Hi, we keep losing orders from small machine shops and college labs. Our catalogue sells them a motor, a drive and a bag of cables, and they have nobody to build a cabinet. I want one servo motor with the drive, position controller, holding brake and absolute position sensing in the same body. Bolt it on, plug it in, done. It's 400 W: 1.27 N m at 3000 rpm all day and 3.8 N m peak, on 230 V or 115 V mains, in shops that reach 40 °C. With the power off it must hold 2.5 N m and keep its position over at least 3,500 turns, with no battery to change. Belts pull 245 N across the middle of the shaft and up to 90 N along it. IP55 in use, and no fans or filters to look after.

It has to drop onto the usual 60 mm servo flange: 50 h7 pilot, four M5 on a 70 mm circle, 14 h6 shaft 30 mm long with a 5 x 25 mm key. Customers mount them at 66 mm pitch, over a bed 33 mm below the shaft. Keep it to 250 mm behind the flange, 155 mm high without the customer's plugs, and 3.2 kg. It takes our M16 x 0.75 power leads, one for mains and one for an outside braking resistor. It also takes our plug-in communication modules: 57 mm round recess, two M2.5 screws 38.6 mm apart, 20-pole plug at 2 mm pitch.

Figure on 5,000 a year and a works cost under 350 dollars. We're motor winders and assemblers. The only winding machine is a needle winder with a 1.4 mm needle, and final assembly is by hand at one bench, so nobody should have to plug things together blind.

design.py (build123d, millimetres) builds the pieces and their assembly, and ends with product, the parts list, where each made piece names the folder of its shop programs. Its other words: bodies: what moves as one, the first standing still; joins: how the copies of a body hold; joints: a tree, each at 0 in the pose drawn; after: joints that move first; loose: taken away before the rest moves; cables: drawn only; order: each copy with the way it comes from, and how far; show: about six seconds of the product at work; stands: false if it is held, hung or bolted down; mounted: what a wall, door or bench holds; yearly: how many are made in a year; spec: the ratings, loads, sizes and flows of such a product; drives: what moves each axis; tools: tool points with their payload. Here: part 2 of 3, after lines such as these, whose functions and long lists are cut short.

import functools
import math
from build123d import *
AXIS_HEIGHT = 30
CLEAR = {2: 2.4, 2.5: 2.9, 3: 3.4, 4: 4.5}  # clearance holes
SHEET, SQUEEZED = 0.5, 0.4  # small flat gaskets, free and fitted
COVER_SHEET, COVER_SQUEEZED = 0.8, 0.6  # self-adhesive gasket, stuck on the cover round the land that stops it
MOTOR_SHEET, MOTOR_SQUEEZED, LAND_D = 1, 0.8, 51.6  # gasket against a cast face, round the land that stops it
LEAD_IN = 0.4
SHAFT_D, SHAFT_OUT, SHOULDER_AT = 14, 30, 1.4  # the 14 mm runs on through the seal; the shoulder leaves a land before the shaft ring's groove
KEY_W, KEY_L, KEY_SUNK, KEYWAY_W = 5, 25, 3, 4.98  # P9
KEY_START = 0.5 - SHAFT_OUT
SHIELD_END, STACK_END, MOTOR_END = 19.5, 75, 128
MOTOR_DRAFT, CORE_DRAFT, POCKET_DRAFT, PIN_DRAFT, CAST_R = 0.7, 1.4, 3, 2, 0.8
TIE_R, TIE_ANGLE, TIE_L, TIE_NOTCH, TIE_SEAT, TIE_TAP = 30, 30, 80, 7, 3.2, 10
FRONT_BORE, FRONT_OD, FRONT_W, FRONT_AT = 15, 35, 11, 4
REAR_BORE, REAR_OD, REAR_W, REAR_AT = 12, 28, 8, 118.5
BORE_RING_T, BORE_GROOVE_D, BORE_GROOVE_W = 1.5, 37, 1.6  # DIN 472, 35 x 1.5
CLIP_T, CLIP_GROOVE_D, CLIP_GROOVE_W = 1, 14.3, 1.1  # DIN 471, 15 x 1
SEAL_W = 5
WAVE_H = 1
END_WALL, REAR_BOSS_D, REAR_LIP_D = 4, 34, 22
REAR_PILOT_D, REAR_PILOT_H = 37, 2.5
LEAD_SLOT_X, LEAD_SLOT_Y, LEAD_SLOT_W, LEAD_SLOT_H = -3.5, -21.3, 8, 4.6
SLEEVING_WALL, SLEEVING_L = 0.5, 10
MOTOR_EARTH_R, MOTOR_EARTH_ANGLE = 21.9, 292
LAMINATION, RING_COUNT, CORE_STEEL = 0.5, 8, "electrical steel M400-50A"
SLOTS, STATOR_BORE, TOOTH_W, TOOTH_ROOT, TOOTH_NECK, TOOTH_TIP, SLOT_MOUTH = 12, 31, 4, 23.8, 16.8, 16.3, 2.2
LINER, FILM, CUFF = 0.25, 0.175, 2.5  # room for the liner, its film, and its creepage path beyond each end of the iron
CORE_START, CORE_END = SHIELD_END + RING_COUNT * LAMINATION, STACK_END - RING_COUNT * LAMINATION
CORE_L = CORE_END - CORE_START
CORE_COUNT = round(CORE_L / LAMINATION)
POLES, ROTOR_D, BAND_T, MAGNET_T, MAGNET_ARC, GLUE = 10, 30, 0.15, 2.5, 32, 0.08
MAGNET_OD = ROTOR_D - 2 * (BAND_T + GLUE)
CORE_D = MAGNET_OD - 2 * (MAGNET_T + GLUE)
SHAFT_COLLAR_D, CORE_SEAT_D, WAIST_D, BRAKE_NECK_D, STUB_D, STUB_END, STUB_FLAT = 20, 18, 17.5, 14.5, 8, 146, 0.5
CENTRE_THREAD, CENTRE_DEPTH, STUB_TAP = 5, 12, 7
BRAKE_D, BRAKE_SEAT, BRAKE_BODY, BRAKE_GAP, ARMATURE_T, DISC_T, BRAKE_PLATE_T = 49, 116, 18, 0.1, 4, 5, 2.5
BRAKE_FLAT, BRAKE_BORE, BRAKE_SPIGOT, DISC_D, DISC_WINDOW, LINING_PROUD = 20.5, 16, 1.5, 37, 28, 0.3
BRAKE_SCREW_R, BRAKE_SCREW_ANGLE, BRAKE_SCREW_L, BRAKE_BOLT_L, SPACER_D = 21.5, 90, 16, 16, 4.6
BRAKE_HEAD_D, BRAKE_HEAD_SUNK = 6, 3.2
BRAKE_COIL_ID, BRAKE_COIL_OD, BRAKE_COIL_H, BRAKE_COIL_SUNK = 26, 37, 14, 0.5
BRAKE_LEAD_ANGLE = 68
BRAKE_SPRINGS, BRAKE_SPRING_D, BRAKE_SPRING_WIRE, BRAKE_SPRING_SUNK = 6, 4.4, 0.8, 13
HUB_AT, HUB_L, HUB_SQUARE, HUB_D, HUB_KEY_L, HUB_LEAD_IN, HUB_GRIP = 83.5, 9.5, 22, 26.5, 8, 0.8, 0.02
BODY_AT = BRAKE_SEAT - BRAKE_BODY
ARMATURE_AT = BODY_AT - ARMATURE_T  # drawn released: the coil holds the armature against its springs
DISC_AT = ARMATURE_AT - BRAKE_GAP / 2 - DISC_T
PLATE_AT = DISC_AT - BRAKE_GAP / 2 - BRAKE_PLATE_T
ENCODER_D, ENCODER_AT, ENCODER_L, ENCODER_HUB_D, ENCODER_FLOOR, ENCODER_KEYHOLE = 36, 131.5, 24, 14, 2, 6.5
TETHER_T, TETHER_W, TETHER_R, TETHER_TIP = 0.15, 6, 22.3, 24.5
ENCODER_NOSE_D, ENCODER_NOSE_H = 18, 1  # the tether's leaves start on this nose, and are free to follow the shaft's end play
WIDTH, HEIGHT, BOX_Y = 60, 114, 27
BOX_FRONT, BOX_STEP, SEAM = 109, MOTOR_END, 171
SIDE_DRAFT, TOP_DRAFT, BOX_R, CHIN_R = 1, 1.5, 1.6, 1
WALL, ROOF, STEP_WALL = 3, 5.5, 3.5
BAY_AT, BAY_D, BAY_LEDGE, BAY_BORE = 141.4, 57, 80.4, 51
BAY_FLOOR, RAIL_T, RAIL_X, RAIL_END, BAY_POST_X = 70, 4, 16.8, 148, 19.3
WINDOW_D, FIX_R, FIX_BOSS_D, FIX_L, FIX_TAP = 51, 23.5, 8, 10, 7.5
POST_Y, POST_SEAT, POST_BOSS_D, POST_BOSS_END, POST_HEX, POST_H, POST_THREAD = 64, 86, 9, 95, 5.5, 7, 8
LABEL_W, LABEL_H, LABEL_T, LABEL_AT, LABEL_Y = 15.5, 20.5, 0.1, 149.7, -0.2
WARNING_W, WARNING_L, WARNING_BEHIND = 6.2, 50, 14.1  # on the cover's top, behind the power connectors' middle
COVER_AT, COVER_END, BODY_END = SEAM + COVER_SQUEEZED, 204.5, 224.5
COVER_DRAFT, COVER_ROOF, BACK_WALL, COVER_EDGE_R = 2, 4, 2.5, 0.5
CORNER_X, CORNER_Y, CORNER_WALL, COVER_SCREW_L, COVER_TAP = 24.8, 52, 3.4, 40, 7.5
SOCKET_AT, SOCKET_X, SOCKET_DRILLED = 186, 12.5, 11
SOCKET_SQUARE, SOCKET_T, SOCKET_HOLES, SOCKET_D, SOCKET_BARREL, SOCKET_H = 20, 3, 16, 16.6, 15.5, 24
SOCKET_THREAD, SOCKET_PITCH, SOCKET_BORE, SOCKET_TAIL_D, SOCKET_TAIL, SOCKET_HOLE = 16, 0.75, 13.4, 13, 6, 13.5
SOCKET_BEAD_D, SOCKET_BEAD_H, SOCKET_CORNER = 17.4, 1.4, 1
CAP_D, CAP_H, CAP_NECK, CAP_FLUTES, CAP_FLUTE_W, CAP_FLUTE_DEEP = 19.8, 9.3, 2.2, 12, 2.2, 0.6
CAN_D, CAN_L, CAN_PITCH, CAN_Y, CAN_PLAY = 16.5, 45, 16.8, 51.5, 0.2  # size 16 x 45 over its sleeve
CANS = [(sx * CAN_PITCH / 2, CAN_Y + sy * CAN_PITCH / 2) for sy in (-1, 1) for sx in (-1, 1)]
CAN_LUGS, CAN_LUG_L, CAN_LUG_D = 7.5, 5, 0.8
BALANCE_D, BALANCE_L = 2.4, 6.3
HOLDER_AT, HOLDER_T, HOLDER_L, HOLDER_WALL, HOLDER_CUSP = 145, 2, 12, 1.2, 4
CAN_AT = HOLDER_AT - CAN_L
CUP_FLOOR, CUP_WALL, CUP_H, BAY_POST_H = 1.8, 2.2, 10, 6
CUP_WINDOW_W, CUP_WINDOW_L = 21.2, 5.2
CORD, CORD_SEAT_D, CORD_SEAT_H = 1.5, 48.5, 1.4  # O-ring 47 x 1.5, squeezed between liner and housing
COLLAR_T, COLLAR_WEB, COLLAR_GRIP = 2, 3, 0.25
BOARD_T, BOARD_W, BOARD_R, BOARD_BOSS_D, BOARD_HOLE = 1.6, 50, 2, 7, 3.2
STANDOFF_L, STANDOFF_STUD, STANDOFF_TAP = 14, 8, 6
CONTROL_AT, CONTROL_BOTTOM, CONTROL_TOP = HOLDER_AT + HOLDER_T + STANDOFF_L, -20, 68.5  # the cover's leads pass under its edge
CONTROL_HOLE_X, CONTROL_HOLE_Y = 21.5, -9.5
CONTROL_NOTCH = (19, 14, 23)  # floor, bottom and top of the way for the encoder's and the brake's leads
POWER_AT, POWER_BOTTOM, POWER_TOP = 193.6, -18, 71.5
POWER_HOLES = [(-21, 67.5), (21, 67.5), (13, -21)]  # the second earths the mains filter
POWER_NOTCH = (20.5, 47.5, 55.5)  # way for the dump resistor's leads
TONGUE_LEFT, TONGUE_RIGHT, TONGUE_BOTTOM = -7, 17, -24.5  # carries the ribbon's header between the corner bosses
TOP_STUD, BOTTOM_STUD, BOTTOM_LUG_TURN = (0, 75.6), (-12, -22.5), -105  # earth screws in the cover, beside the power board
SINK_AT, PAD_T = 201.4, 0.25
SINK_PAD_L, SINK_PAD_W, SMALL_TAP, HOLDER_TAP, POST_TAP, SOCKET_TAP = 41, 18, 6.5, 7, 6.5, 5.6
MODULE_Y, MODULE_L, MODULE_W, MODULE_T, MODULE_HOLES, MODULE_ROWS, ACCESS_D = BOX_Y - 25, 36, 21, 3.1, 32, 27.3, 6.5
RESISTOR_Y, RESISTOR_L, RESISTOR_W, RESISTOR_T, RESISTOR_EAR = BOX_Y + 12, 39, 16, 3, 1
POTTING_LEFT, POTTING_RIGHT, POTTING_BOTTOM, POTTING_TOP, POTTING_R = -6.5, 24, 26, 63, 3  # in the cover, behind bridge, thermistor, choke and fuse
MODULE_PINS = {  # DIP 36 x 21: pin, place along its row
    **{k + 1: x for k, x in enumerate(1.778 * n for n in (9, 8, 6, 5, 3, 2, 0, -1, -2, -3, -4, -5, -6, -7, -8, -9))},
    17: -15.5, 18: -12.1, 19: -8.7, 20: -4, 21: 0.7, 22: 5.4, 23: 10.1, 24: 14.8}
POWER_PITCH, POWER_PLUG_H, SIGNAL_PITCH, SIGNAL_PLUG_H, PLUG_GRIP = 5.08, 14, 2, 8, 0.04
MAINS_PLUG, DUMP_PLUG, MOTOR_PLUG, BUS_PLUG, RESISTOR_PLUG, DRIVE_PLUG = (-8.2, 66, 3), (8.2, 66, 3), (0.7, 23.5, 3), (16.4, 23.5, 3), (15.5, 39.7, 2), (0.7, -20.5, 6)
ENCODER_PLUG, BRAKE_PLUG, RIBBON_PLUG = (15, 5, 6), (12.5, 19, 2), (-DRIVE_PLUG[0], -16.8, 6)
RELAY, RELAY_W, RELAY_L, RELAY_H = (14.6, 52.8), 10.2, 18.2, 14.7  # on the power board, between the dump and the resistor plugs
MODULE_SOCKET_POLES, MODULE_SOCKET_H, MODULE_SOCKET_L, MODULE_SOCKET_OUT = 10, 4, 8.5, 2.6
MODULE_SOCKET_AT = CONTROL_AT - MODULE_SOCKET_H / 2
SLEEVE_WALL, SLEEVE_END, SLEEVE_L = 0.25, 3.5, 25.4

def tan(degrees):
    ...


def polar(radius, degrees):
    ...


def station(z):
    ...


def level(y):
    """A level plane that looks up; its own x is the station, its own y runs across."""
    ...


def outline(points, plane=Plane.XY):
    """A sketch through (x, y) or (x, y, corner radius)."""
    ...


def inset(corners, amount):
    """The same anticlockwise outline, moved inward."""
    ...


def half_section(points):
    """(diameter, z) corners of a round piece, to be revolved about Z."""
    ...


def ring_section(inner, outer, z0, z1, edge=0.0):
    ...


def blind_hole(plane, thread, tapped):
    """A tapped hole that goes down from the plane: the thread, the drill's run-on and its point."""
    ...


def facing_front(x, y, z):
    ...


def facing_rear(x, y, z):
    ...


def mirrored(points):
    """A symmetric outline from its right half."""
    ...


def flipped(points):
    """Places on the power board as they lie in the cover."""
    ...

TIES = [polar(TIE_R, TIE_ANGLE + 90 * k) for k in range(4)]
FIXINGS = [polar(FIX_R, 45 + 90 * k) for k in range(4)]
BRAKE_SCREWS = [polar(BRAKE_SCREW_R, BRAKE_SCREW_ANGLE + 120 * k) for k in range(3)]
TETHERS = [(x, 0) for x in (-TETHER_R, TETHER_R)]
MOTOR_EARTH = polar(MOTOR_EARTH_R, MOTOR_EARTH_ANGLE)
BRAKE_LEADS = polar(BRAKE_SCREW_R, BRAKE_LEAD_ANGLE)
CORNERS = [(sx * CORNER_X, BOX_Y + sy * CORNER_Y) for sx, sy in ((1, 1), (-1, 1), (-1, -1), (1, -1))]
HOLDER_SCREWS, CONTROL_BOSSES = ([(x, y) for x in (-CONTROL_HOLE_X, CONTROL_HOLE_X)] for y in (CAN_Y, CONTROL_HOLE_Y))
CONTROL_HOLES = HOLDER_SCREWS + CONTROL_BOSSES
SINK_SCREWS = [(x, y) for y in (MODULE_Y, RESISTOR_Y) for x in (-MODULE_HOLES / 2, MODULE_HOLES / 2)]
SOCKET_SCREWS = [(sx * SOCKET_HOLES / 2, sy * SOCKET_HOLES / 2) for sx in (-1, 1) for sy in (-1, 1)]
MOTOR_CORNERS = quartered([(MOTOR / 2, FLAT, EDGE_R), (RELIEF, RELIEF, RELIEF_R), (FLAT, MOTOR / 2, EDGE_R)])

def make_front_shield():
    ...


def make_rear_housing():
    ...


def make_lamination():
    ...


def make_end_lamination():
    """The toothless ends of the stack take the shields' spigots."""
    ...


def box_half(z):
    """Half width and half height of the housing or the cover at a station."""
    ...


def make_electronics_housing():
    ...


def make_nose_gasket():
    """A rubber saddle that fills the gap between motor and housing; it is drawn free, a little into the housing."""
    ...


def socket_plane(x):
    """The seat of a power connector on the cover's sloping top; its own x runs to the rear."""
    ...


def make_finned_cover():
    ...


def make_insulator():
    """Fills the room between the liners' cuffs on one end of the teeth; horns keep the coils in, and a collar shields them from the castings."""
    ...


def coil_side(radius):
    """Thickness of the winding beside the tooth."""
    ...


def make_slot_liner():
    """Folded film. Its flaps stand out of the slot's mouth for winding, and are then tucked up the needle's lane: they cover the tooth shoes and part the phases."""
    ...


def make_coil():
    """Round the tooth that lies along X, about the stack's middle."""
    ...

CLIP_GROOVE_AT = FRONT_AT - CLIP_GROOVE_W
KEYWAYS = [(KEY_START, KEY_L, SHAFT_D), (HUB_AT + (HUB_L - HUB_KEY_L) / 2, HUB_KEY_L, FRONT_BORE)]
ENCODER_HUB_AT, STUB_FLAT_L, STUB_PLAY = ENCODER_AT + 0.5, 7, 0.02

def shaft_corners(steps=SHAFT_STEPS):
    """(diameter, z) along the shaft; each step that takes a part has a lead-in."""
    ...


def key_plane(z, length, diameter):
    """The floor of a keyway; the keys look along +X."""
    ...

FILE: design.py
def make_shaft():
    with BuildPart() as shaft:
        revolve(half_section([(0, -SHAFT_OUT), *shaft_corners(), (0, STUB_END)]), Axis.Z)
        revolve(ring_section(CLIP_GROOVE_D, FRONT_BORE + 1, CLIP_GROOVE_AT, FRONT_AT), Axis.Z, mode=Mode.SUBTRACT)
        for z, length, diameter in KEYWAYS:
            with BuildSketch(key_plane(z, length, diameter)):
                SlotOverall(length, KEYWAY_W)
            extrude(amount=KEY_SUNK + 1, mode=Mode.SUBTRACT)
        with Locations((STUB_D - STUB_FLAT, 0, STUB_END)):  # flat that drives the encoder's hub
            Box(STUB_D, STUB_D, 2 * STUB_FLAT_L, mode=Mode.SUBTRACT)
        add(blind_hole(facing_rear(0, 0, STUB_END), 3, STUB_TAP), mode=Mode.SUBTRACT)
        add(blind_hole(facing_front(0, 0, -SHAFT_OUT), CENTRE_THREAD, CENTRE_DEPTH), mode=Mode.SUBTRACT)
    return shaft.part


def parallel_key(length):
    with BuildPart() as key:
        with BuildSketch():
            SlotOverall(length, KEY_W)
        extrude(amount=KEY_W)
        chamfer(key.edges().group_by(Axis.Z)[-1], 0.25)
    return key.part


def ring(inner, outer, height, edge=0.0):
    with BuildPart() as part:
        revolve(ring_section(inner, outer, 0, height, edge), Axis.Z)
    return part.part


def make_rotor_core():
    return ring(CORE_SEAT_D, CORE_D, CORE_L, LEAD_IN)


def make_magnet():
    with BuildPart() as magnet:
        revolve(Rot(0, 0, -MAGNET_ARC / 2) * ring_section(MAGNET_OD - 2 * MAGNET_T, MAGNET_OD, 0, CORE_L - 2 * LEAD_IN), Axis.Z, MAGNET_ARC)
    return magnet.part


def make_rotor_band():
    return ring(ROTOR_D - 2 * BAND_T, ROTOR_D, CORE_L - 2 * LEAD_IN)


def bearing_ring(bore, outside, width, outer):
    """The outer ring is drawn with the balls and seals; the balls run in the inner ring's groove."""
    split_at, ball, play = bore + 0.32 * (outside - bore), 0.3 * (outside - bore), 0.1
    with BuildPart() as part:
        revolve(ring_section(split_at + play, outside, 0, width, 0.3) if outer else ring_section(bore, split_at, 0, width, 0.3), Axis.Z)
        with Locations((0, 0, width / 2)):
            Torus((bore + outside) / 4, (ball if outer else ball + play) / 2, mode=Mode.ADD if outer else Mode.SUBTRACT)
    return part.part


def circlip(seat, free, thickness, eye):
    """A retaining ring from its groove's diameter to its free edge, with two eyes."""
    with BuildPart() as clip:
        with BuildSketch():
            Circle(max(seat, free) / 2)
            Circle(min(seat, free) / 2, mode=Mode.SUBTRACT)
            with Locations(*[polar(seat / 2 + math.copysign(eye / 2 + 0.4, free - seat), 90 + s * math.degrees((eye + 2) / seat)) for s in (-1, 1)]):
                Circle(eye / 2)
                Circle(eye / 4, mode=Mode.SUBTRACT)
            Rectangle(1.2, seat, align=(Align.CENTER, Align.MIN), mode=Mode.SUBTRACT)
        extrude(amount=thickness)
    return clip.part


def make_shaft_seal():
    lip = SHAFT_D - 0.2
    with BuildPart() as seal:
        revolve(half_section([(lip + 2.4, 0), (27, 0), (27.6, 0.5), (28.6, 0.5), (29.2, 0), (FRONT_OD, 0), (FRONT_OD, SEAL_W), (FRONT_OD - 3.4, SEAL_W),
                              (FRONT_OD - 3.4, 1.6), (lip + 4.4, 1.6), (lip + 4.4, SEAL_W - 1), (lip + 1, SEAL_W - 1), (lip, SEAL_W - 2)]), Axis.Z)
    return seal.part


def make_sleeve():
    """Shipping cap over shaft and key; it stands on the shaft's tip."""
    length, key = SLEEVE_L, SHAFT_D / 2 - KEY_SUNK + KEY_W
    with BuildPart() as sleeve:
        outer = SHAFT_D + 2 * SLEEVE_WALL
        revolve(half_section([(0, -SLEEVE_END), (outer - 9, -SLEEVE_END, 1.5), (outer - 3, -1), (outer, -0.6, 0.8), (outer, length), (0, length)]), Axis.Z)
        with BuildSketch():
            with Locations((key / 2 + SLEEVE_WALL, 0)):
                RectangleRounded(key, KEY_W + 4 * SLEEVE_WALL, 0.6)
        extrude(amount=length)
        with BuildSketch():
            Circle(SHAFT_D / 2 - 0.02)
        extrude(amount=length, mode=Mode.SUBTRACT)
        with BuildSketch(station(SHAFT_OUT + KEY_START - 0.2)):
            with Locations((key / 2, 0)):
                Rectangle(key, KEY_W + 0.1)
        extrude(amount=length, mode=Mode.SUBTRACT)
    return sleeve.part


# ---------------------------------------------------------------- brake
SPRING_PLACES = [polar(BRAKE_SCREW_R, BRAKE_SCREW_ANGLE + 120 * (k // 2) + (-22, 22)[k % 2]) for k in range(BRAKE_SPRINGS)]
COIL_FLOOR = BRAKE_COIL_SUNK + BRAKE_COIL_H


def brake_outline(bore, holes):
    with BuildSketch() as sketch:
        Circle(BRAKE_D / 2)
        with Locations((0, -BRAKE_FLAT - BRAKE_D / 2)):  # the phase leads are taped on this flat
            Rectangle(BRAKE_D, BRAKE_D, mode=Mode.SUBTRACT)
        Circle(bore / 2, mode=Mode.SUBTRACT)
        with Locations(*BRAKE_SCREWS):
            Circle(holes / 2, mode=Mode.SUBTRACT)
    return sketch.sketch


def make_brake_body():
    """Tapped through for the brake's own bolts in front and for the housing's screws behind."""
    bore = BRAKE_BORE + 2
    with BuildPart() as body:
        extrude(brake_outline(BRAKE_BORE, 3), amount=BRAKE_BODY)
        revolve(half_section([(bore, BRAKE_BODY), (REAR_OD - 0.04, BRAKE_BODY), (REAR_OD - 0.04, BRAKE_BODY + BRAKE_SPIGOT - LEAD_IN),
                              (REAR_OD - 1, BRAKE_BODY + BRAKE_SPIGOT), (bore, BRAKE_BODY + BRAKE_SPIGOT)]), Axis.Z)
        revolve(ring_section(BRAKE_COIL_ID, BRAKE_COIL_OD, 0, COIL_FLOOR), Axis.Z, mode=Mode.SUBTRACT)
        with BuildSketch():
            with Locations(*SPRING_PLACES):
                Circle(BRAKE_SPRING_D / 2 + 0.1)
        extrude(amount=BRAKE_SPRING_SUNK, mode=Mode.SUBTRACT)
        with BuildSketch(station(COIL_FLOOR)):  # the coil's leads come out here
            with Locations(polar(BRAKE_SCREW_R - 2, BRAKE_LEAD_ANGLE)):
                SlotCenterToCenter(4, 4, rotation=BRAKE_LEAD_ANGLE)
        extrude(amount=BRAKE_BODY - COIL_FLOOR, mode=Mode.SUBTRACT)
    return body.part


def make_brake_coil():
    """The winding as it is potted."""
    return ring(BRAKE_COIL_ID, BRAKE_COIL_OD, BRAKE_COIL_H)


def make_brake_armature():
    """It slides on the spacers in open notches."""
    with BuildPart() as armature:
        with BuildSketch():
            add(brake_outline(BRAKE_BORE, CLEAR[3]))
            with PolarLocations(BRAKE_SCREW_R + 2, 3, BRAKE_SCREW_ANGLE):
                SlotCenterToCenter(4, SPACER_D + 0.2, mode=Mode.SUBTRACT)
        extrude(amount=ARMATURE_T)
    return armature.part


def make_brake_bolt():
    """ISO 7046; its head is flush with z = 0."""
    with BuildPart() as bolt:
        revolve(half_section([(0, 0), (5.5, 0), (5.5, 0.4), (3, 1.65), (3, BRAKE_BOLT_L), (0, BRAKE_BOLT_L)]), Axis.Z)
        with BuildSketch():
            Rectangle(2.9, 0.7)
            Rectangle(0.7, 2.9)
        extrude(amount=1.2, mode=Mode.SUBTRACT)
    return bolt.part


def make_brake_plate():
    with BuildPart() as plate:
        extrude(brake_outline(DISC_WINDOW, CLEAR[3]), amount=BRAKE_PLATE_T)
        with Locations(*[facing_front(x, y, 0) for x, y in BRAKE_SCREWS]):
            CounterBoreHole(CLEAR[3] / 2, 5.5 / 2, 0.4)
        with Locations(*[facing_front(x, y, 0.4) for x, y in BRAKE_SCREWS]):
            CounterSinkHole(CLEAR[3] / 2, 5.5 / 2, counter_sink_angle=90)
    return plate.part


def hub_outline(play):
    with BuildSketch() as sketch:
        Rectangle(HUB_SQUARE + play, HUB_SQUARE + play, rotation=45)
        Circle((HUB_D + play) / 2, mode=Mode.INTERSECT)
    return sketch.sketch


def make_brake_disc():
    """Only its rim rubs; its square hole has a lead-in."""
    with BuildPart() as disc:
        revolve(half_section([(0, 0), (DISC_D, 0), (DISC_D, DISC_T), (DISC_WINDOW, DISC_T), (DISC_WINDOW, DISC_T - LINING_PROUD), (0, DISC_T - LINING_PROUD)]), Axis.Z)
        extrude(hub_outline(0.08), amount=DISC_T, mode=Mode.SUBTRACT)
        chamfer(disc.faces().sort_by(Axis.Z)[0].inner_wires()[0].edges(), LEAD_IN)
    return disc.part


def make_brake_hub():
    with BuildPart() as hub:
        extrude(hub_outline(0), amount=HUB_L)
        chamfer(hub.edges().group_by(Axis.Z)[-1], HUB_LEAD_IN)
        with BuildSketch():
            Circle(FRONT_BORE / 2)
            Rectangle(FRONT_BORE / 2 + 2.3, KEY_W + 0.02, align=(Align.MIN, Align.CENTER))  # ISO 773 keyway
        extrude(amount=HUB_L, mode=Mode.SUBTRACT)
    return hub.part


# ---------------------------------------------------------------- encoder
def make_encoder():
    """Case with its spring tether; the hub's screw goes in through its end."""
    start, end, foot = ENCODER_AT, ENCODER_AT + ENCODER_L, MOTOR_END + TETHER_T
    leg, floor, root, face = REAR_PILOT_D / 2 + 0.5, STUB_END + ENCODER_FLOOR + 1, ENCODER_HUB_D / 2 + 1, start + ENCODER_NOSE_H
    with BuildPart() as encoder:
        revolve(half_section([(ENCODER_HUB_D + 1, start), (ENCODER_NOSE_D, start), (ENCODER_NOSE_D, face), (ENCODER_D, face), (ENCODER_D, end - 1), (ENCODER_D - 2, end),
                              (ENCODER_KEYHOLE, end), (ENCODER_KEYHOLE, floor), (ENCODER_HUB_D + 1, floor)]), Axis.Z)
        for s in (-1, 1):
            tether = [(start + TETHER_T, root), (start + TETHER_T, leg + TETHER_T), (foot, leg + TETHER_T), (foot, TETHER_TIP),
                      (MOTOR_END, TETHER_TIP), (MOTOR_END, leg), (start, leg), (start, root)]
            extrude(outline([(z, s * x) for z, x in tether], level(0)), amount=TETHER_W / 2, both=True)
        with BuildSketch(station(MOTOR_END)):
            with Locations(*TETHERS):
                Circle(CLEAR[2.5] / 2)
        extrude(amount=TETHER_T, mode=Mode.SUBTRACT)
    return encoder.part


def make_encoder_hub():
    """Blind, with a flat in its bore; one screw draws its floor on to the shaft's end."""
    top = STUB_END + ENCODER_FLOOR
    with BuildPart() as hub:
        revolve(half_section([(STUB_D + 2 * LEAD_IN, ENCODER_HUB_AT), (ENCODER_HUB_D, ENCODER_HUB_AT), (ENCODER_HUB_D, top), (CLEAR[3], top),
                              (CLEAR[3], STUB_END), (STUB_D, STUB_END), (STUB_D, ENCODER_HUB_AT + LEAD_IN)]), Axis.Z)
        with Locations((STUB_D / 2 - STUB_FLAT + STUB_PLAY, 0, STUB_END)):
            Box(1, STUB_D / 2 + 1, STUB_FLAT_L - 1, align=(Align.MIN, Align.CENTER, Align.MAX))
    return hub.part


# ---------------------------------------------------------------- gaskets and label
def motor_gasket_corners():
    return inset(MOTOR_CORNERS, (MOTOR_END - STACK_END) * tan(MOTOR_DRAFT))


def flat_gasket(corners, window, thickness):
    with BuildPart() as gasket:
        with BuildSketch():
            add(outline(corners))
            add(outline(window), mode=Mode.SUBTRACT)
        extrude(amount=thickness)
    return gasket.part


def make_motor_gasket():
    with BuildPart() as gasket:
        with BuildSketch():
            add(outline(motor_gasket_corners()))
            Circle(MOTOR_GASKET_BORE / 2, mode=Mode.SUBTRACT)
        extrude(amount=MOTOR_SHEET)
    return gasket.part


def make_lead_sleeve():
    """Sleeving as it lies flattened in the end wall's slot."""
    width, height = LEAD_SLOT_W - LEAD_IN, LEAD_SLOT_H - LEAD_IN
    with BuildPart() as sleeve:
        with BuildSketch():
            SlotOverall(width, height)
            SlotOverall(width - 2 * SLEEVING_WALL, height - 2 * SLEEVING_WALL, mode=Mode.SUBTRACT)
        extrude(amount=SLEEVING_L)
    return sleeve.part


def make_brake_sleeve():
    outside = LEAD_SLOT_H - LEAD_IN
    return ring(outside - 2 * SLEEVING_WALL, outside, SLEEVING_L)


MOTOR_GASKET_BORE = LAND_D + 0.4
COVER_GASKET = mirrored([(WIDTH / 2, BOX_Y - HEIGHT / 2, BOX_R), (WIDTH / 2, BOX_Y + HEIGHT / 2, BOX_R)])
COVER_GASKET_WINDOW = mirrored([(WIDTH / 2 - WALL, BOX_Y - HEIGHT / 2 + WALL, 2), (WIDTH / 2 - WALL, BOX_Y + HEIGHT / 2 - WALL, 2)])


def make_cover_gasket():
    return flat_gasket(COVER_GASKET, COVER_GASKET_WINDOW, COVER_SHEET)


LABEL = mirrored([(LABEL_W / 2, -LABEL_H / 2, 1.2), (LABEL_W / 2, LABEL_H / 2, 1.2)])


def make_label():
    with BuildPart() as label:
        extrude(outline(LABEL), amount=LABEL_T, dir=(0, 0, 1))
    return label.part


def make_warning_label():
    with BuildPart() as warning:
        with BuildSketch():
            RectangleRounded(WARNING_W, WARNING_L, 1)
        extrude(amount=LABEL_T)
    return warning.part


# ---------------------------------------------------------------- power connectors and earth post
SOCKET_PINS = [polar(3.4, 90 * k + 45) for k in range(4)]

def socket_flange():
    with BuildSketch() as sketch:
        Rectangle(SOCKET_SQUARE, SOCKET_SQUARE)
        chamfer(sketch.vertices(), SOCKET_CORNER)
        with Locations(*SOCKET_SCREWS):
            Circle(2.2 / 2, mode=Mode.SUBTRACT)
    return sketch.sketch


def make_socket_shell():
    with BuildPart() as shell:
        extrude(socket_flange(), amount=SOCKET_T)
        revolve(half_section([(0, -SOCKET_TAIL), (SOCKET_TAIL_D, -SOCKET_TAIL), (SOCKET_TAIL_D, 0), (SOCKET_D, 0), (SOCKET_D, SOCKET_BARREL - SOCKET_BEAD_H),
                              (SOCKET_BEAD_D, SOCKET_BARREL - SOCKET_BEAD_H + 0.4), (SOCKET_BEAD_D, SOCKET_BARREL - 0.4), (SOCKET_BEAD_D - 0.8, SOCKET_BARREL),
                              (SOCKET_THREAD - 1.4, SOCKET_BARREL), (SOCKET_THREAD - 1.4, SOCKET_BARREL + 1.5), (SOCKET_THREAD, SOCKET_BARREL + 2),
                              (SOCKET_THREAD, SOCKET_H - 1), (SOCKET_THREAD - 1, SOCKET_H - SQUEEZED), (0, SOCKET_H - SQUEEZED)]), Axis.Z)
        revolve(half_section([(0, -SOCKET_TAIL), (SOCKET_TAIL_D - 1.6, -SOCKET_TAIL), (SOCKET_TAIL_D - 1.6, SOCKET_T), (SOCKET_BORE, SOCKET_T), (SOCKET_BORE, SOCKET_H - 1),
                              (SOCKET_BORE - 1, SOCKET_H - 1), (SOCKET_BORE - 1, SOCKET_H), (0, SOCKET_H)]), Axis.Z, mode=Mode.SUBTRACT)
    return shell.part


def make_socket_insert(pins):
    """Insulator with four contacts, three poles and earth: pins for the mains, sleeves for the live DC bus."""
    floor = SOCKET_H - 10
    with BuildPart() as insert:
        revolve(half_section([(0, -SOCKET_TAIL), (SOCKET_TAIL_D - 1.6, -SOCKET_TAIL), (SOCKET_TAIL_D - 1.6, SOCKET_T), (SOCKET_BORE, SOCKET_T), (SOCKET_BORE, SOCKET_H - 1), (0, SOCKET_H - 1)]), Axis.Z)
        with BuildSketch(station(floor)):
            if pins:
                Circle(SOCKET_BORE / 2 - 1)
            with Locations(*SOCKET_PINS):
                Circle(0.8, mode=Mode.SUBTRACT if pins else Mode.ADD)
        extrude(amount=SOCKET_H - floor, mode=Mode.SUBTRACT)
    return insert.part


def make_socket_gasket():
    with BuildPart() as gasket:
        with BuildSketch():
            add(socket_flange())
            Circle(SOCKET_HOLE / 2, mode=Mode.SUBTRACT)
        extrude(amount=SHEET)
    return gasket.part


def make_socket_cap():
    """Hangs from z = 0, where it bears on the receptacle's mouth."""
    top = 1.2
    with BuildPart() as cap:
        revolve(half_section([(0, top), (CAP_D - 1.2, top), (CAP_D, top - 0.6), (CAP_D, top - CAP_H + CAP_NECK), (SOCKET_D + 0.4, top - CAP_H),
                              (SOCKET_THREAD, top - CAP_H), (SOCKET_THREAD, 0), (0, 0)]), Axis.Z)
        with BuildSketch(station(top)):
            with PolarLocations(CAP_D / 2, CAP_FLUTES, 180 / CAP_FLUTES):
                Rectangle(2 * CAP_FLUTE_DEEP, CAP_FLUTE_W)
        extrude(amount=-CAP_H, mode=Mode.SUBTRACT)
    return cap.part


def make_earth_tag():
    with BuildPart() as tag:
        with BuildSketch():
            Circle(3.5)
            SlotCenterPoint((0, 2), (0, 4), 4)
            Circle(CLEAR[3] / 2, mode=Mode.SUBTRACT)
        extrude(amount=0.8)
    return tag.part


def make_earth_lug():
    """Ring terminal whose barrel is bent up."""
    with BuildPart() as lug:
        with BuildSketch():
            Circle(3)
            Rectangle(3, 3.9, align=(Align.CENTER, Align.MAX))
            Circle(CLEAR[3] / 2, mode=Mode.SUBTRACT)
        extrude(amount=0.8)
        with Locations((0, -3.5, 0)):
            Box(3, 0.8, 4, align=(Align.CENTER, Align.CENTER, Align.MIN))
        with Locations((0, -LUG_REACH, 3)):
            Cylinder(1.8, LUG_H - 3, align=(Align.CENTER, Align.CENTER, Align.MIN))
    return lug.part


LUG_REACH, LUG_H = 4.9, 8


def hex_post(across, height, thread, male, tapped):
    """A male-female hexagon spacer: it bears on z = 0, its stud points to -z."""
    with BuildPart() as post:
        with BuildSketch():
            RegularPolygon(across / 2, 6, major_radius=False)
        extrude(amount=height)
        Cylinder(thread / 2, male, align=(Align.CENTER, Align.CENTER, Align.MAX))
        with BuildSketch(station(height)):
            Circle(thread / 2)
        extrude(amount=-tapped, mode=Mode.SUBTRACT)
    return post.part


def cap_screw(thread, length):
    """ISO 4762"""
    head, key = {2.5: (4.5, 2), 3: (5.5, 2.5), 4: (7, 3)}[thread]
    with BuildPart() as screw:
        revolve(half_section([(0, -length), (0.77 * thread, -length), (thread, 0.12 * thread - length), (thread, 0), (head, 0), (head, 0.9 * thread), (0.9 * head, thread), (0, thread)]), Axis.Z)
        with BuildSketch(station(thread)):
            RegularPolygon(key / 2, 6, major_radius=False)
        extrude(amount=-0.55 * thread, mode=Mode.SUBTRACT)
    return screw.part


def pan_screw(thread, length):
    """ISO 7045"""
    head, height = {2.5: (5, 2.1), 3: (5.6, 2.4)}[thread]
    with BuildPart() as screw:
        revolve(half_section([(0, -length), (0.77 * thread, -length), (thread, 0.12 * thread - length), (thread, 0), (head, 0), (head, 0.45 * height), (0.58 * head, height), (0, height)]), Axis.Z)
        with BuildSketch(station(height)):
            Rectangle(0.52 * head, 0.12 * head)
            Rectangle(0.12 * head, 0.52 * head)
        extrude(amount=-0.6 * height, mode=Mode.SUBTRACT)
    return screw.part


def cheese_screw(thread, length):
    """ISO 7048"""
    head, height = 1.9 * thread, 0.7 * thread
    with BuildPart() as screw:
        revolve(half_section([(0, -length), (0.77 * thread, -length), (thread, 0.12 * thread - length), (thread, 0), (head, 0), (head, height, 0.15 * thread), (0, height)]), Axis.Z)
        with BuildSketch(station(height)):
            Rectangle(0.52 * head, 0.12 * head)
            Rectangle(0.12 * head, 0.52 * head)
        extrude(amount=-0.7 * height, mode=Mode.SUBTRACT)
    return screw.part


# ---------------------------------------------------------------- electronics
def make_capacitor():
    with BuildPart() as can:
        revolve(half_section([(0, 0), (CAN_D, 0, 1), (CAN_D, CAN_L - 4), (CAN_D - 1.2, CAN_L - 3), (CAN_D, CAN_L - 2), (CAN_D, CAN_L, 0.8), (0, CAN_L)]), Axis.Z)
        with BuildSketch(station(CAN_L)):
            with GridLocations(CAN_LUGS, 0, 2, 1):
                Circle(CAN_LUG_D / 2)
        extrude(amount=CAN_LUG_L)
    return can.part


def make_balancing_resistor():
    """Lies between a capacitor's lugs."""
    with BuildPart() as resistor:
        Cylinder(BALANCE_D / 2, BALANCE_L, rotation=(0, 90, 0))
        Cylinder(0.3, CAN_LUGS - CAN_LUG_D, rotation=(0, 90, 0))
    return resistor.part


def make_capacitor_holder():
    """A floor with holes for the lugs, and one wall round all four cans."""
    bore, square, lean = (CAN_D + CAN_PLAY) / 2, CAN_PITCH + 2 * HOLDER_CUSP, HOLDER_L * tan(0.6)
    upward = (Align.CENTER, Align.CENTER, Align.MIN)
    with BuildPart() as holder:
        with Locations(*CANS):
            Cone(bore + HOLDER_WALL + 2 * lean, bore + HOLDER_WALL, HOLDER_T + HOLDER_L, align=upward)
        with BuildSketch():
            with Locations((0, CAN_Y)):
                Rectangle(square + 2 * HOLDER_WALL + 2 * lean, square + 2 * HOLDER_WALL + 2 * lean)
        extrude(amount=HOLDER_T + HOLDER_L, taper=0.6)
        with BuildSketch():
            with Locations((0, CAN_Y)):
                SlotCenterToCenter(2 * CONTROL_HOLE_X, BOARD_BOSS_D)
        extrude(amount=HOLDER_T)
        with Locations(*[(x, y, HOLDER_T) for x, y in CANS]):
            Cone(bore, bore + lean, HOLDER_L, align=upward, mode=Mode.SUBTRACT)
        with BuildSketch(station(HOLDER_T + HOLDER_L)):
            with Locations((0, CAN_Y)):
                Rectangle(square, square)
        extrude(amount=-HOLDER_L, taper=0.6, mode=Mode.SUBTRACT)
        with BuildSketch():
            with Locations(*HOLDER_SCREWS):
                Circle(CLEAR[3] / 2)
            with Locations(*CANS):
                with GridLocations(CAN_LUGS, 0, 2, 1):
                    Circle(CAN_LUG_D / 2 + 0.3)
        extrude(amount=HOLDER_T, mode=Mode.SUBTRACT)
    return holder.part


def make_bay_liner():
    """Keeps fingers and the module off the live parts; its own x runs to the rear."""
    rim, lean = BAY_BORE - 0.3, 2 * CUP_H * tan(1)
    with BuildPart() as liner:
        revolve(half_section([(0, 0), (rim - lean, 0, 1), (rim, CUP_H - CORD_SEAT_H), (CORD_SEAT_D, CUP_H - CORD_SEAT_H), (CORD_SEAT_D, CUP_H),
                              (rim - 2 * CUP_WALL, CUP_H), (rim - lean - 2 * CUP_WALL, CUP_FLOOR), (0, CUP_FLOOR)]), Axis.Z)
        with BuildSketch():
            with Locations((0, -BAY_POST_X), (0, BAY_POST_X)):
                Circle(CLEAR[2.5] / 2)
            with Locations((MODULE_SOCKET_AT - BAY_AT, 0)):
                RectangleRounded(CUP_WINDOW_L, CUP_WINDOW_W, 0.4)
        extrude(amount=CUP_FLOOR, mode=Mode.SUBTRACT)
    return liner.part


def make_bay_seal():
    with BuildPart() as seal:
        Torus((CORD_SEAT_D + BAY_BORE) / 4, CORD / 2)
    return seal.part


COLLAR_X, COLLAR_Y = MODULE_SOCKET_H / 2, MODULE_SOCKET_POLES * SIGNAL_PITCH / 2
COLLAR = mirrored([(COLLAR_X + COLLAR_WEB, s * (COLLAR_Y + COLLAR_WEB), 2) for s in (-1, 1)])
COLLAR_WINDOW = mirrored([(COLLAR_X - COLLAR_GRIP, s * (COLLAR_Y - COLLAR_GRIP)) for s in (-1, 1)])


def make_socket_collar():
    """Grips the module socket and lies against the liner's floor."""
    return flat_gasket(COLLAR, COLLAR_WINDOW, COLLAR_T)


def board_outline(bottom, top, notch, tongue=()):
    """Anticlockwise from the lower left corner, with a notch in the right edge."""
    half, (floor, low, high) = BOARD_W / 2, notch
    return [(x, y, BOARD_R) for x, y in ((-half, bottom), *tongue, (half, bottom), (half, low), (floor, low), (floor, high), (half, high), (half, top), (-half, top))]


POWER_OUTLINE = board_outline(POWER_BOTTOM, POWER_TOP, POWER_NOTCH, [(TONGUE_LEFT, POWER_BOTTOM), (TONGUE_LEFT, TONGUE_BOTTOM), (TONGUE_RIGHT, TONGUE_BOTTOM), (TONGUE_RIGHT, POWER_BOTTOM)])
CONTROL_OUTLINE = board_outline(CONTROL_BOTTOM, CONTROL_TOP, CONTROL_NOTCH)
ACCESS_HOLES = [(x, MODULE_Y) for x in (-MODULE_HOLES / 2, MODULE_HOLES / 2)]


def make_power_board():
    with BuildPart() as board:
        with BuildSketch():
            add(outline(POWER_OUTLINE))
            with Locations(*POWER_HOLES):
                Circle(BOARD_HOLE / 2, mode=Mode.SUBTRACT)
            with Locations(*ACCESS_HOLES):
                Circle(ACCESS_D / 2, mode=Mode.SUBTRACT)
        extrude(amount=BOARD_T)
    return board.part


def make_control_board():
    with BuildPart() as board:
        with BuildSketch():
            add(outline(CONTROL_OUTLINE))
            with Locations(*CONTROL_HOLES):
                Circle(BOARD_HOLE / 2, mode=Mode.SUBTRACT)
        extrude(amount=BOARD_T)
    return board.part


def module_pin(number):
    return MODULE_PINS[number], MODULE_ROWS / 2 * (1 if number > 16 else -1)


def make_power_module():
    """Six IGBTs with their gate drivers; the cooled face is at z = 0 and the pins reach up to the board."""
    reach = SINK_AT - PAD_T - POWER_AT
    with BuildPart() as module:
        with BuildSketch():
            RectangleRounded(MODULE_L + 1.5, MODULE_W, 1)
            with GridLocations(MODULE_HOLES, 0, 2, 1):
                Circle(CLEAR[3] / 2, mode=Mode.SUBTRACT)
        extrude(amount=MODULE_T)
        with BuildSketch(station(MODULE_T / 2)):
            for number in MODULE_PINS:
                x, y = module_pin(number)
                with Locations((x, y - math.copysign(1.75, y))):
                    Rectangle(1 if number > 16 else 0.6, 4)
        extrude(amount=0.5)
        with BuildSketch(station(MODULE_T / 2)):
            for number in MODULE_PINS:
                with Locations(module_pin(number)):
                    Rectangle(1 if number > 16 else 0.6, 0.5)
        extrude(amount=reach - MODULE_T / 2)
    return module.part


def make_thermal_pad():
    with BuildPart() as pad:
        with BuildSketch():
            RectangleRounded(MODULE_L + 4, MODULE_W + 10, 1)
            with GridLocations(MODULE_HOLES, 0, 2, 1):
                Circle(CLEAR[3] / 2, mode=Mode.SUBTRACT)
        extrude(amount=PAD_T)
    return pad.part


def make_dump_resistor():
    with BuildPart() as resistor:
        with BuildSketch():
            RectangleRounded(RESISTOR_L, RESISTOR_W, 1.5)
            with GridLocations(MODULE_HOLES, 0, 2, 1):
                Circle(CLEAR[3] / 2, mode=Mode.SUBTRACT)
        extrude(amount=RESISTOR_EAR)
        Box(MODULE_HOLES - 7, RESISTOR_W, RESISTOR_T, align=(Align.CENTER, Align.CENTER, Align.MIN))
    return resistor.part


def make_supply_potting():
    """Fills the room between the power board's mains supply and the cover's wall, and carries the supply's heat to the fins."""
    floor, ear = COVER_END - BACK_WALL, SINK_AT - RESISTOR_EAR
    corners = [(POTTING_LEFT, POTTING_BOTTOM), (POTTING_RIGHT, POTTING_BOTTOM), (POTTING_RIGHT, POTTING_TOP), (POTTING_LEFT, POTTING_TOP)]
    inside = [Pos(0, RESISTOR_Y, SINK_AT) * FLIP * make_dump_resistor(), Pos(MODULE_HOLES / 2, RESISTOR_Y, ear) * FLIP * pan_screw(3, 6)]
    with BuildPart() as potting:
        extrude(outline([(x, y, POTTING_R) for x, y in corners], station(POWER_AT)), amount=floor - POWER_AT, dir=(0, 0, 1))
        with BuildSketch(station(floor)):
            with Locations((0, RESISTOR_Y)):
                RectangleRounded(SINK_PAD_L, SINK_PAD_W, 2)
        extrude(amount=SINK_AT - floor, mode=Mode.SUBTRACT)
        with BuildSketch(station(ear)):
            with Locations((MODULE_HOLES / 2, RESISTOR_Y)):
                Circle(CLEAR[3] / 2)
        extrude(amount=RESISTOR_EAR, mode=Mode.SUBTRACT)
        add(inside, mode=Mode.SUBTRACT)
    return potting.part


def plug_size(poles, power):
    """Length, width and height of a plug, and the floor of its header."""
    return (poles * POWER_PITCH - 1.4, 5, POWER_PLUG_H, 3) if power else (poles * SIGNAL_PITCH + 0.8, 3.3, SIGNAL_PLUG_H, 1.6)


def header(poles, power):
    """A shrouded header with a slot for the plug's key."""
    length, width, height, floor = plug_size(poles, power)
    with BuildPart() as part:
        Box(length + 1.3, width + 1.3, 0.72 * height, align=(Align.CENTER, Align.CENTER, Align.MIN))
        with BuildSketch(station(floor)):
            Rectangle(length, width)
            Rectangle(2, width, align=(Align.CENTER, Align.MIN))
        extrude(amount=height, mode=Mode.SUBTRACT)
    return part.part


def plug(poles, power):
    length, width, height, floor = plug_size(poles, power)
    with BuildPart() as part:
        with BuildSketch(station(floor)):
            Rectangle(length, width + PLUG_GRIP)
            Rectangle(1.9, width / 2 + 0.6, align=(Align.CENTER, Align.MIN))
        extrude(amount=height - floor)
    return part.part


def make_doubler_relay():
    """Keeps the third mains contact off the capacitors' midpoint unless the mains is 115 V."""
    with BuildPart() as relay:
        Box(RELAY_W, RELAY_L, RELAY_H, align=(Align.CENTER, Align.CENTER, Align.MIN))
        chamfer(relay.edges().group_by(Axis.Z)[-1], 0.4)
    return relay.part


def make_module_socket():
    """Right-angle socket, two rows of ten, whose mouth looks up into the bay."""
    with BuildPart() as socket:
        Box(MODULE_SOCKET_POLES * SIGNAL_PITCH, MODULE_SOCKET_L, MODULE_SOCKET_H, align=(Align.CENTER, Align.MAX, Align.MIN))
        with BuildSketch(Plane.XZ):
            with Locations((0, MODULE_SOCKET_H / 2)):
                with GridLocations(SIGNAL_PITCH, SIGNAL_PITCH, MODULE_SOCKET_POLES, 2):
                    Rectangle(0.8, 0.8)
        extrude(amount=4, mode=Mode.SUBTRACT)
    return socket.part


# ---------------------------------------------------------------- places
MOTOR_FRAME = Pos(0, 0, AXIS_HEIGHT) * Plane.YZ.location
FLIP = Rot(0, 180, 0)


def at(z, x=0.0, y=0.0, turn=0.0):
    return MOTOR_FRAME * Pos(x, y, z) * Rot(0, 0, turn)


def on_power_board(x, y, *_):
    return at(POWER_AT) * FLIP * Pos(x, y, BOARD_T)


def on_control_board(x, y, *_):
    return at(CONTROL_AT + BOARD_T, x, y)


def on_socket(x, z, u=0.0, v=0.0):
    return MOTOR_FRAME * socket_plane(x).location * Pos(u, v, z)


def in_bay(z, across=0.0):
    return MOTOR_FRAME * level(BAY_FLOOR).location * Pos(BAY_AT, across, z)


SOCKETS = (SOCKET_X, -SOCKET_X)  # mains on the far side, dump resistor and DC bus on the near side
THREE_POLE = (MAINS_PLUG, DUMP_PLUG, MOTOR_PLUG, BUS_PLUG)
SIX_POLE = [on_control_board(*ENCODER_PLUG), on_control_board(*RIBBON_PLUG), on_power_board(*DRIVE_PLUG)]
END_STATIONS = [start + k * LAMINATION for start in (SHIELD_END, CORE_END) for k in range(RING_COUNT)]
LABEL_PLACE = MOTOR_FRAME * Plane(origin=(-box_half(LABEL_AT)[0], LABEL_Y, LABEL_AT), x_dir=(-tan(SIDE_DRAFT), 0, 1), z_dir=(-1, 0, -tan(SIDE_DRAFT))).location
TAG_T, WASHER_T, SPRING_WASHER_T = 0.8, 0.8, 1
# Each end of an earth lead has its own lug: two from the receptacles on the cover's top stud, and the motor's lead from its own stud to the cover's bottom one
EARTH_LUGS = [at(POWER_AT) * FLIP * Pos(*TOP_STUD) * Rot(0, 0, -90), at(MOTOR_END, *MOTOR_EARTH, MOTOR_EARTH_ANGLE),
              at(POWER_AT) * FLIP * Pos(*BOTTOM_STUD) * Rot(0, 0, BOTTOM_LUG_TURN), at(POWER_AT - TAG_T) * FLIP * Pos(*TOP_STUD) * Rot(0, 0, 90)]

if __name__ == "__main__":
    lamination, end_lamination, insulator, liner, coil = make_lamination(), make_end_lamination(), make_insulator(), make_slot_liner(), make_coil()
    magnet, capacitor, shell, socket_gasket = make_magnet(), make_capacitor(), make_socket_shell(), make_socket_gasket()
    brake_spring, brake_spacer = ring(BRAKE_SPRING_D - 2 * BRAKE_SPRING_WIRE, BRAKE_SPRING_D, BRAKE_SPRING_SUNK), ring(CLEAR[3], SPACER_D, BODY_AT - PLATE_AT - BRAKE_PLATE_T)
    standoff, bay_post = hex_post(5.5, STANDOFF_L, 3, STANDOFF_STUD, STANDOFF_TAP), hex_post(4, BAY_POST_H, 2.5, 6, 4.5)
    tie_screw, board_screw, socket_screw, tether_screw, module_screw = pan_screw(3, TIE_L), pan_screw(3, 6), cheese_screw(2, 8), pan_screw(2.5, 4), pan_screw(3, 8)
    brake_bolt, brake_screw, housing_screw, cover_screw = make_brake_bolt(), cap_screw(3, BRAKE_SCREW_L), cap_screw(4, FIX_L), cap_screw(4, COVER_SCREW_L)
    screw_seal, post_seal, balancing_resistor = ring(4, 7, SHEET), ring(2.5, 4.5, SHEET), make_balancing_resistor()
    earth_lug, spring_washer = make_earth_lug(), ring(3.1, 6.2, SPRING_WASHER_T, 0.25)
    header_3, header_6, plug_3, plug_6 = header(3, True), header(6, False), plug(3, True), plug(6, False)
    assembly = Compound(children=[
        at(0) * make_front_shield(),  # Front shield-1
        at(0) * make_rear_housing(),  # Rear housing-1
        at(0) * make_electronics_housing(),  # Electronics housing-1
        at(0) * make_finned_cover(),  # Finned cover-1
        at(0) * make_nose_gasket(),  # Nose gasket-1
        at(MOTOR_END - (MOTOR_SHEET + MOTOR_SQUEEZED) / 2) * make_motor_gasket(),  # Motor gasket-1
        at(MOTOR_END - (END_WALL + SLEEVING_L) / 2, LEAD_SLOT_X, LEAD_SLOT_Y) * make_lead_sleeve(),  # Lead sleeve-1
        at(MOTOR_END - (END_WALL + SLEEVING_L) / 2, *BRAKE_LEADS) * make_brake_sleeve(),  # Brake sleeve-1
        at(COVER_AT - COVER_SHEET) * make_cover_gasket(),  # Cover gasket-1
        LABEL_PLACE * make_label(),  # Label-1
        on_socket(0, 0, WARNING_BEHIND) * make_warning_label(),  # Warning label-1
        *[at(TIE_SEAT, x, y) * FLIP * tie_screw for x, y in TIES],  # Tie screw
        *[at(BOX_STEP + STEP_WALL, x, y) * housing_screw for x, y in FIXINGS],  # Housing screw
        *[at(COVER_END, x, y) * screw_seal for x, y in CORNERS],  # Screw seal
        *[at(COVER_END + SHEET, x, y) * cover_screw for x, y in CORNERS],  # Cover screw
        *[at(z) * end_lamination for z in END_STATIONS],  # End lamination
        *[at(CORE_START + k * LAMINATION) * lamination for k in range(CORE_COUNT)],  # Lamination
        at(CORE_START) * FLIP * insulator,  # Insulator-1
        at(CORE_END) * insulator,  # Insulator-2
        *[at(CORE_START - CUFF, turn=(k + 0.5) * 360 / SLOTS) * liner for k in range(SLOTS)],  # Slot liner
        *[at(CORE_START + CORE_L / 2, turn=k * 360 / SLOTS) * coil for k in range(SLOTS)],  # Stator coil
        at(0) * make_shaft(),  # Shaft-1
        MOTOR_FRAME * key_plane(*KEYWAYS[0]).location * parallel_key(KEY_L),  # Shaft key-1
        MOTOR_FRAME * key_plane(*KEYWAYS[1]).location * parallel_key(HUB_KEY_L),  # Hub key-1
        at(CORE_START) * make_rotor_core(),  # Rotor core-1
        *[at(CORE_START + LEAD_IN, turn=k * 360 / POLES) * magnet for k in range(POLES)],  # Rotor magnet
        at(CORE_START + LEAD_IN) * make_rotor_band(),  # Rotor band-1
        at(FRONT_AT) * bearing_ring(FRONT_BORE, FRONT_OD, FRONT_W, True),  # Front bearing outer-1
        at(FRONT_AT) * bearing_ring(FRONT_BORE, FRONT_OD, FRONT_W, False),  # Front bearing inner-1
        at(REAR_AT) * bearing_ring(REAR_BORE, REAR_OD, REAR_W, True),  # Rear bearing outer-1
        at(REAR_AT) * bearing_ring(REAR_BORE, REAR_OD, REAR_W, False),  # Rear bearing inner-1
        at(FRONT_AT - BORE_RING_T) * circlip(BORE_GROOVE_D, FRONT_OD - 4.8, BORE_RING_T, 5),  # Bore ring-1
        at(FRONT_AT - CLIP_T) * circlip(CLIP_GROOVE_D, FRONT_BORE + 3.6, CLIP_T, 3.2),  # Shaft ring-1
        at(REAR_AT + REAR_W) * ring(REAR_LIP_D + 0.5, REAR_OD - 0.6, WAVE_H),  # Wave washer-1
        at(FRONT_AT - BORE_RING_T - SEAL_W) * make_shaft_seal(),  # Shaft seal-1
        at(-SHAFT_OUT) * make_sleeve(),  # Shaft sleeve-1
        at(BODY_AT) * make_brake_body(),  # Brake body-1
        at(BODY_AT + BRAKE_COIL_SUNK) * make_brake_coil(),  # Brake coil-1
        at(ARMATURE_AT) * make_brake_armature(),  # Brake armature-1
        at(DISC_AT) * make_brake_disc(),  # Brake disc-1
        at(PLATE_AT) * make_brake_plate(),  # Brake plate-1
        *[at(PLATE_AT + BRAKE_PLATE_T, x, y) * brake_spacer for x, y in BRAKE_SCREWS],  # Brake spacer
        *[at(BODY_AT, x, y) * brake_spring for x, y in SPRING_PLACES],  # Brake spring
        *[at(PLATE_AT, x, y) * brake_bolt for x, y in BRAKE_SCREWS],  # Brake bolt
        at(HUB_AT) * make_brake_hub(),  # Brake hub-1
        *[at(MOTOR_END - BRAKE_HEAD_SUNK, x, y) * brake_screw for x, y in BRAKE_SCREWS],  # Brake screw
        at(0) * make_encoder(),  # Encoder-1
        at(0) * make_encoder_hub(),  # Encoder hub-1
        at(STUB_END + ENCODER_FLOOR) * cap_screw(3, 8),  # Encoder screw-1
        *[at(MOTOR_END + TETHER_T, x, y) * tether_screw for x, y in TETHERS],  # Tether screw
        at(HOLDER_AT + HOLDER_T) * FLIP * make_capacitor_holder(),  # Capacitor holder-1
        *[at(CAN_AT, x, y) * capacitor for x, y in CANS],  # Bus capacitor
        *[at(HOLDER_AT + HOLDER_T + BALANCE_D / 2 + 0.2, x, y) * balancing_resistor for x, y in CANS[2:]],  # Balancing resistor
        *[at(SINK_AT - PAD_T - MODULE_T, x, y) * FLIP * module_screw for x, y in SINK_SCREWS[:2]],  # Long screw
        in_bay(0) * make_bay_liner(),  # Bay liner-1
        in_bay(CUP_H - CORD_SEAT_H + CORD / 2) * make_bay_seal(),  # Bay seal-1
        MOTOR_FRAME * level(CONTROL_TOP).location * Pos(MODULE_SOCKET_AT, 0) * make_socket_collar(),  # Socket collar-1
        *[in_bay(CUP_FLOOR, across) * post_seal for across in (-BAY_POST_X, BAY_POST_X)],  # Post seal

        *[in_bay(CUP_FLOOR + SHEET, across) * bay_post for across in (-BAY_POST_X, BAY_POST_X)],  # Module post
        at(SINK_AT, 0, MODULE_Y) * FLIP * make_thermal_pad(),  # Thermal pad-1
        at(SINK_AT - PAD_T, 0, MODULE_Y) * FLIP * make_power_module(),  # Power module-1
        at(SINK_AT, 0, RESISTOR_Y) * FLIP * make_dump_resistor(),  # Dump resistor-1
        at(0) * make_supply_potting(),  # Supply potting-1
        at(POWER_AT) * FLIP * make_power_board(),  # Power board-1
        at(CONTROL_AT) * make_control_board(),  # Control board-1
        *[at(HOLDER_AT + HOLDER_T, x, y) * standoff for x, y in HOLDER_SCREWS],  # Standoff
        *[on_control_board(x, y) * board_screw for x, y in CONTROL_HOLES],  # Short screw
        *[at(SINK_AT - RESISTOR_EAR, x, y) * FLIP * board_screw for x, y in SINK_SCREWS[2:]],  # Short screw
        *[on_power_board(x, y) * board_screw for x, y in POWER_HOLES],  # Short screw
        *[lug * earth_lug for lug in EARTH_LUGS],  # Earth lug
        *[lug * Pos(0, 0, TAG_T) * spring_washer for lug in EARTH_LUGS[1:]],  # Spring washer
        *[lug * Pos(0, 0, TAG_T + SPRING_WASHER_T) * board_screw for lug in EARTH_LUGS[1:3]],  # Short screw
        EARTH_LUGS[3] * Pos(0, 0, TAG_T + SPRING_WASHER_T) * module_screw,  # Long screw-3
        on_power_board(*RESISTOR_PLUG) * header(2, True),  # Power header 2-1
        on_power_board(*RESISTOR_PLUG) * plug(2, True),  # Power plug 2-1
        on_power_board(*RELAY) * make_doubler_relay(),  # Doubler relay-1
        *[on_power_board(*place) * header_3 for place in THREE_POLE],  # Power header 3
        *[on_power_board(*place) * plug_3 for place in THREE_POLE],  # Power plug 3
        *[place * header_6 for place in SIX_POLE],  # Signal header
        *[place * plug_6 for place in SIX_POLE],  # Signal plug
        on_control_board(*BRAKE_PLUG) * header(2, False),  # Brake header-1
        on_control_board(*BRAKE_PLUG) * plug(2, False),  # Brake plug-1
        at(CONTROL_AT, 0, CONTROL_TOP + MODULE_SOCKET_OUT) * FLIP * make_module_socket(),  # Module socket-1
        *[on_socket(x, (SQUEEZED - SHEET) / 2) * socket_gasket for x in SOCKETS],  # Connector gasket
        on_socket(SOCKETS[0], SQUEEZED) * shell,  # Mains receptacle-1
        on_socket(SOCKETS[0], SQUEEZED) * make_socket_insert(pins=True),  # Mains insert-1
        on_socket(SOCKETS[1], SQUEEZED) * shell,  # Dump receptacle-1
        on_socket(SOCKETS[1], SQUEEZED) * make_socket_insert(pins=False),  # Dump insert-1
        *[on_socket(x, SQUEEZED + SOCKET_T, u, v) * socket_screw for x in SOCKETS for u, v in SOCKET_SCREWS],  # Connector screw
        on_socket(SOCKETS[1], SOCKET_H) * make_socket_cap(),  # Connector cap-1
        at(POST_SEAT, 0, POST_Y) * FLIP * make_earth_tag(),  # Earth tag-1
        at(POST_SEAT - TAG_T, 0, POST_Y) * FLIP * ring(3.2, 6.5, WASHER_T, 0.2),  # Post washer-1
        at(POST_SEAT - TAG_T - WASHER_T, 0, POST_Y) * FLIP * spring_washer,  # Spring washer-4
        at(POST_SEAT - TAG_T - WASHER_T - SPRING_WASHER_T, 0, POST_Y) * FLIP * hex_post(POST_HEX, POST_H, 3, POST_THREAD, 5),  # Earth post-1
    ])


# ---------------------------------------------------------------- wiring
def world(point):
    x, y, z = point
    return [round(z, 2), round(x, 2), round(y + AXIS_HEIGHT, 2)]


def wire(d, colour, *corners):
    """A lead along straight runs, with bends as wide as the runs allow."""
    points = [Vector(*corner) for corner in corners]
    runs = [b - a for a, b in zip(points, points[1:])]
    ways = [run.normalized() for run in runs]
    turns = [0, *[math.tan(math.radians(a.get_angle(b)) / 2) for a, b in zip(ways, ways[1:])], 0]
    room = [run.length / max(a + b, 1e-6) for run, a, b in zip(runs, turns, turns[1:])]
    through = [(points[0], ways[0])]
    for k in range(1, len(runs)):
        cut = turns[k] * min(room[k - 1], room[k], 4 * d)
        through += [(points[k] - ways[k - 1] * cut, ways[k - 1]), (points[k] + ways[k] * cut, ways[k])]
    through.append((points[-1], ways[-1]))
    through = [step for k, step in enumerate(through) if k == 0 or (step[0] - through[k - 1][0]).length > 0.3]
    return {"d": d, "finish": f"{colour} plastic" if colour != "copper" else colour,
            "through": [["frame", world(p), [round(w.Z, 3), round(w.X, 3), round(w.Y, 3)]] for p, w in through]}


def pole(place, number, pitch=SIGNAL_PITCH):
    """x and y of a plug's pole on the control board, counted from 0."""
    x, y, poles = place
    return x + (number - (poles - 1) / 2) * pitch, y


def power_pole(place, number, pitch=POWER_PITCH):
    return flipped([pole(place, number, pitch)])[0]


def solder_cup(x, number):
    """Where a wire ends on a power connector's contact."""
    return tuple((socket_plane(x).location * Pos(*SOCKET_PINS[number], SQUEEZED - SOCKET_TAIL)).position)


def barrel(lug, out=0):
    """The mouth of an earth lug, or a point in front of it."""
    return tuple((MOTOR_FRAME.inverse() * EARTH_LUGS[lug] * Pos(0, -LUG_REACH, LUG_H + out)).position)


PLUG_TOP, SIGNAL_TOP = POWER_AT - BOARD_T - POWER_PLUG_H, CONTROL_AT + BOARD_T + SIGNAL_PLUG_H
LEAD_D, LEAD_PITCH = 1.6, 1.8  # 0.75 mm2 with reinforced insulation for 600 V
WINDING_R, LEAD_Y = 20.5, LEAD_SLOT_Y - 0.3
WINDING_TOP = CORE_END + CUFF + coil_side(WINDING_R)
PHASES = [(7, 6, 0, 1), (8, 9, 3, 2), (10, 11, 5, 4)]  # each phase's coils in series, from its lead to the star point
# Along a phase the coils are wound left, right, left, right; the third phase starts with right.
# All that goes to the cover passes under the control board, with slack to lay the cover open like a book.
HINGE_Y, HINGE_X, SLACK_REAR, SLACK_FRONT, SLACK_TOP = CONTROL_BOTTOM - 3.4, -8.8, 185, PLUG_TOP - 8, 10
NOTCH_LANE = BOARD_W / 2 - 2.4


def jumper(first, second, height):
    """Sleeved magnet wire from one coil's rear end to another's."""
    sweep = ((second - first + 5) % SLOTS - 5) * 360 / SLOTS
    steps = max(round(abs(sweep) / 20), 2)
    over = [(*polar(WINDING_R - LEAD_PITCH * (0 < k < steps), first * 360 / SLOTS + sweep * k / steps), WINDING_TOP + height) for k in range(steps + 1)]
    return wire(0.9, "white", (*over[0][:2], WINDING_TOP), *over, (*over[-1][:2], WINDING_TOP))


def hinge_lane(number):
    return HINGE_X - number * LEAD_PITCH


def into_cover(lane, place, number):
    """From under the control board, by a bight, to a plug on the power board."""
    x, (px, py) = hinge_lane(lane), power_pole(place, number)
    return [(x, HINGE_Y, SLACK_REAR), (x, SLACK_TOP + 1.5 * (lane % 3), SLACK_FRONT), (px, py, SLACK_FRONT), (px, py, PLUG_TOP)]


def phase_lead(number, colour):
    (x, y), lane = polar(WINDING_R, PHASES[number][0] * 360 / SLOTS), LEAD_SLOT_X + LEAD_PITCH * (number - 1)
    return wire(LEAD_D, colour, (x, y, WINDING_TOP), (x, y, WINDING_TOP + 4), (lane, LEAD_Y, PLATE_AT - 4), (lane, LEAD_Y, 140),
                (hinge_lane(2 - number), HINGE_Y, 152), *into_cover(2 - number, MOTOR_PLUG, 2 - number))


def can_lug(can, side_, z=HOLDER_AT + CAN_LUG_L):
    return CANS[can][0] + side_ * CAN_LUGS / 2, CANS[can][1], z
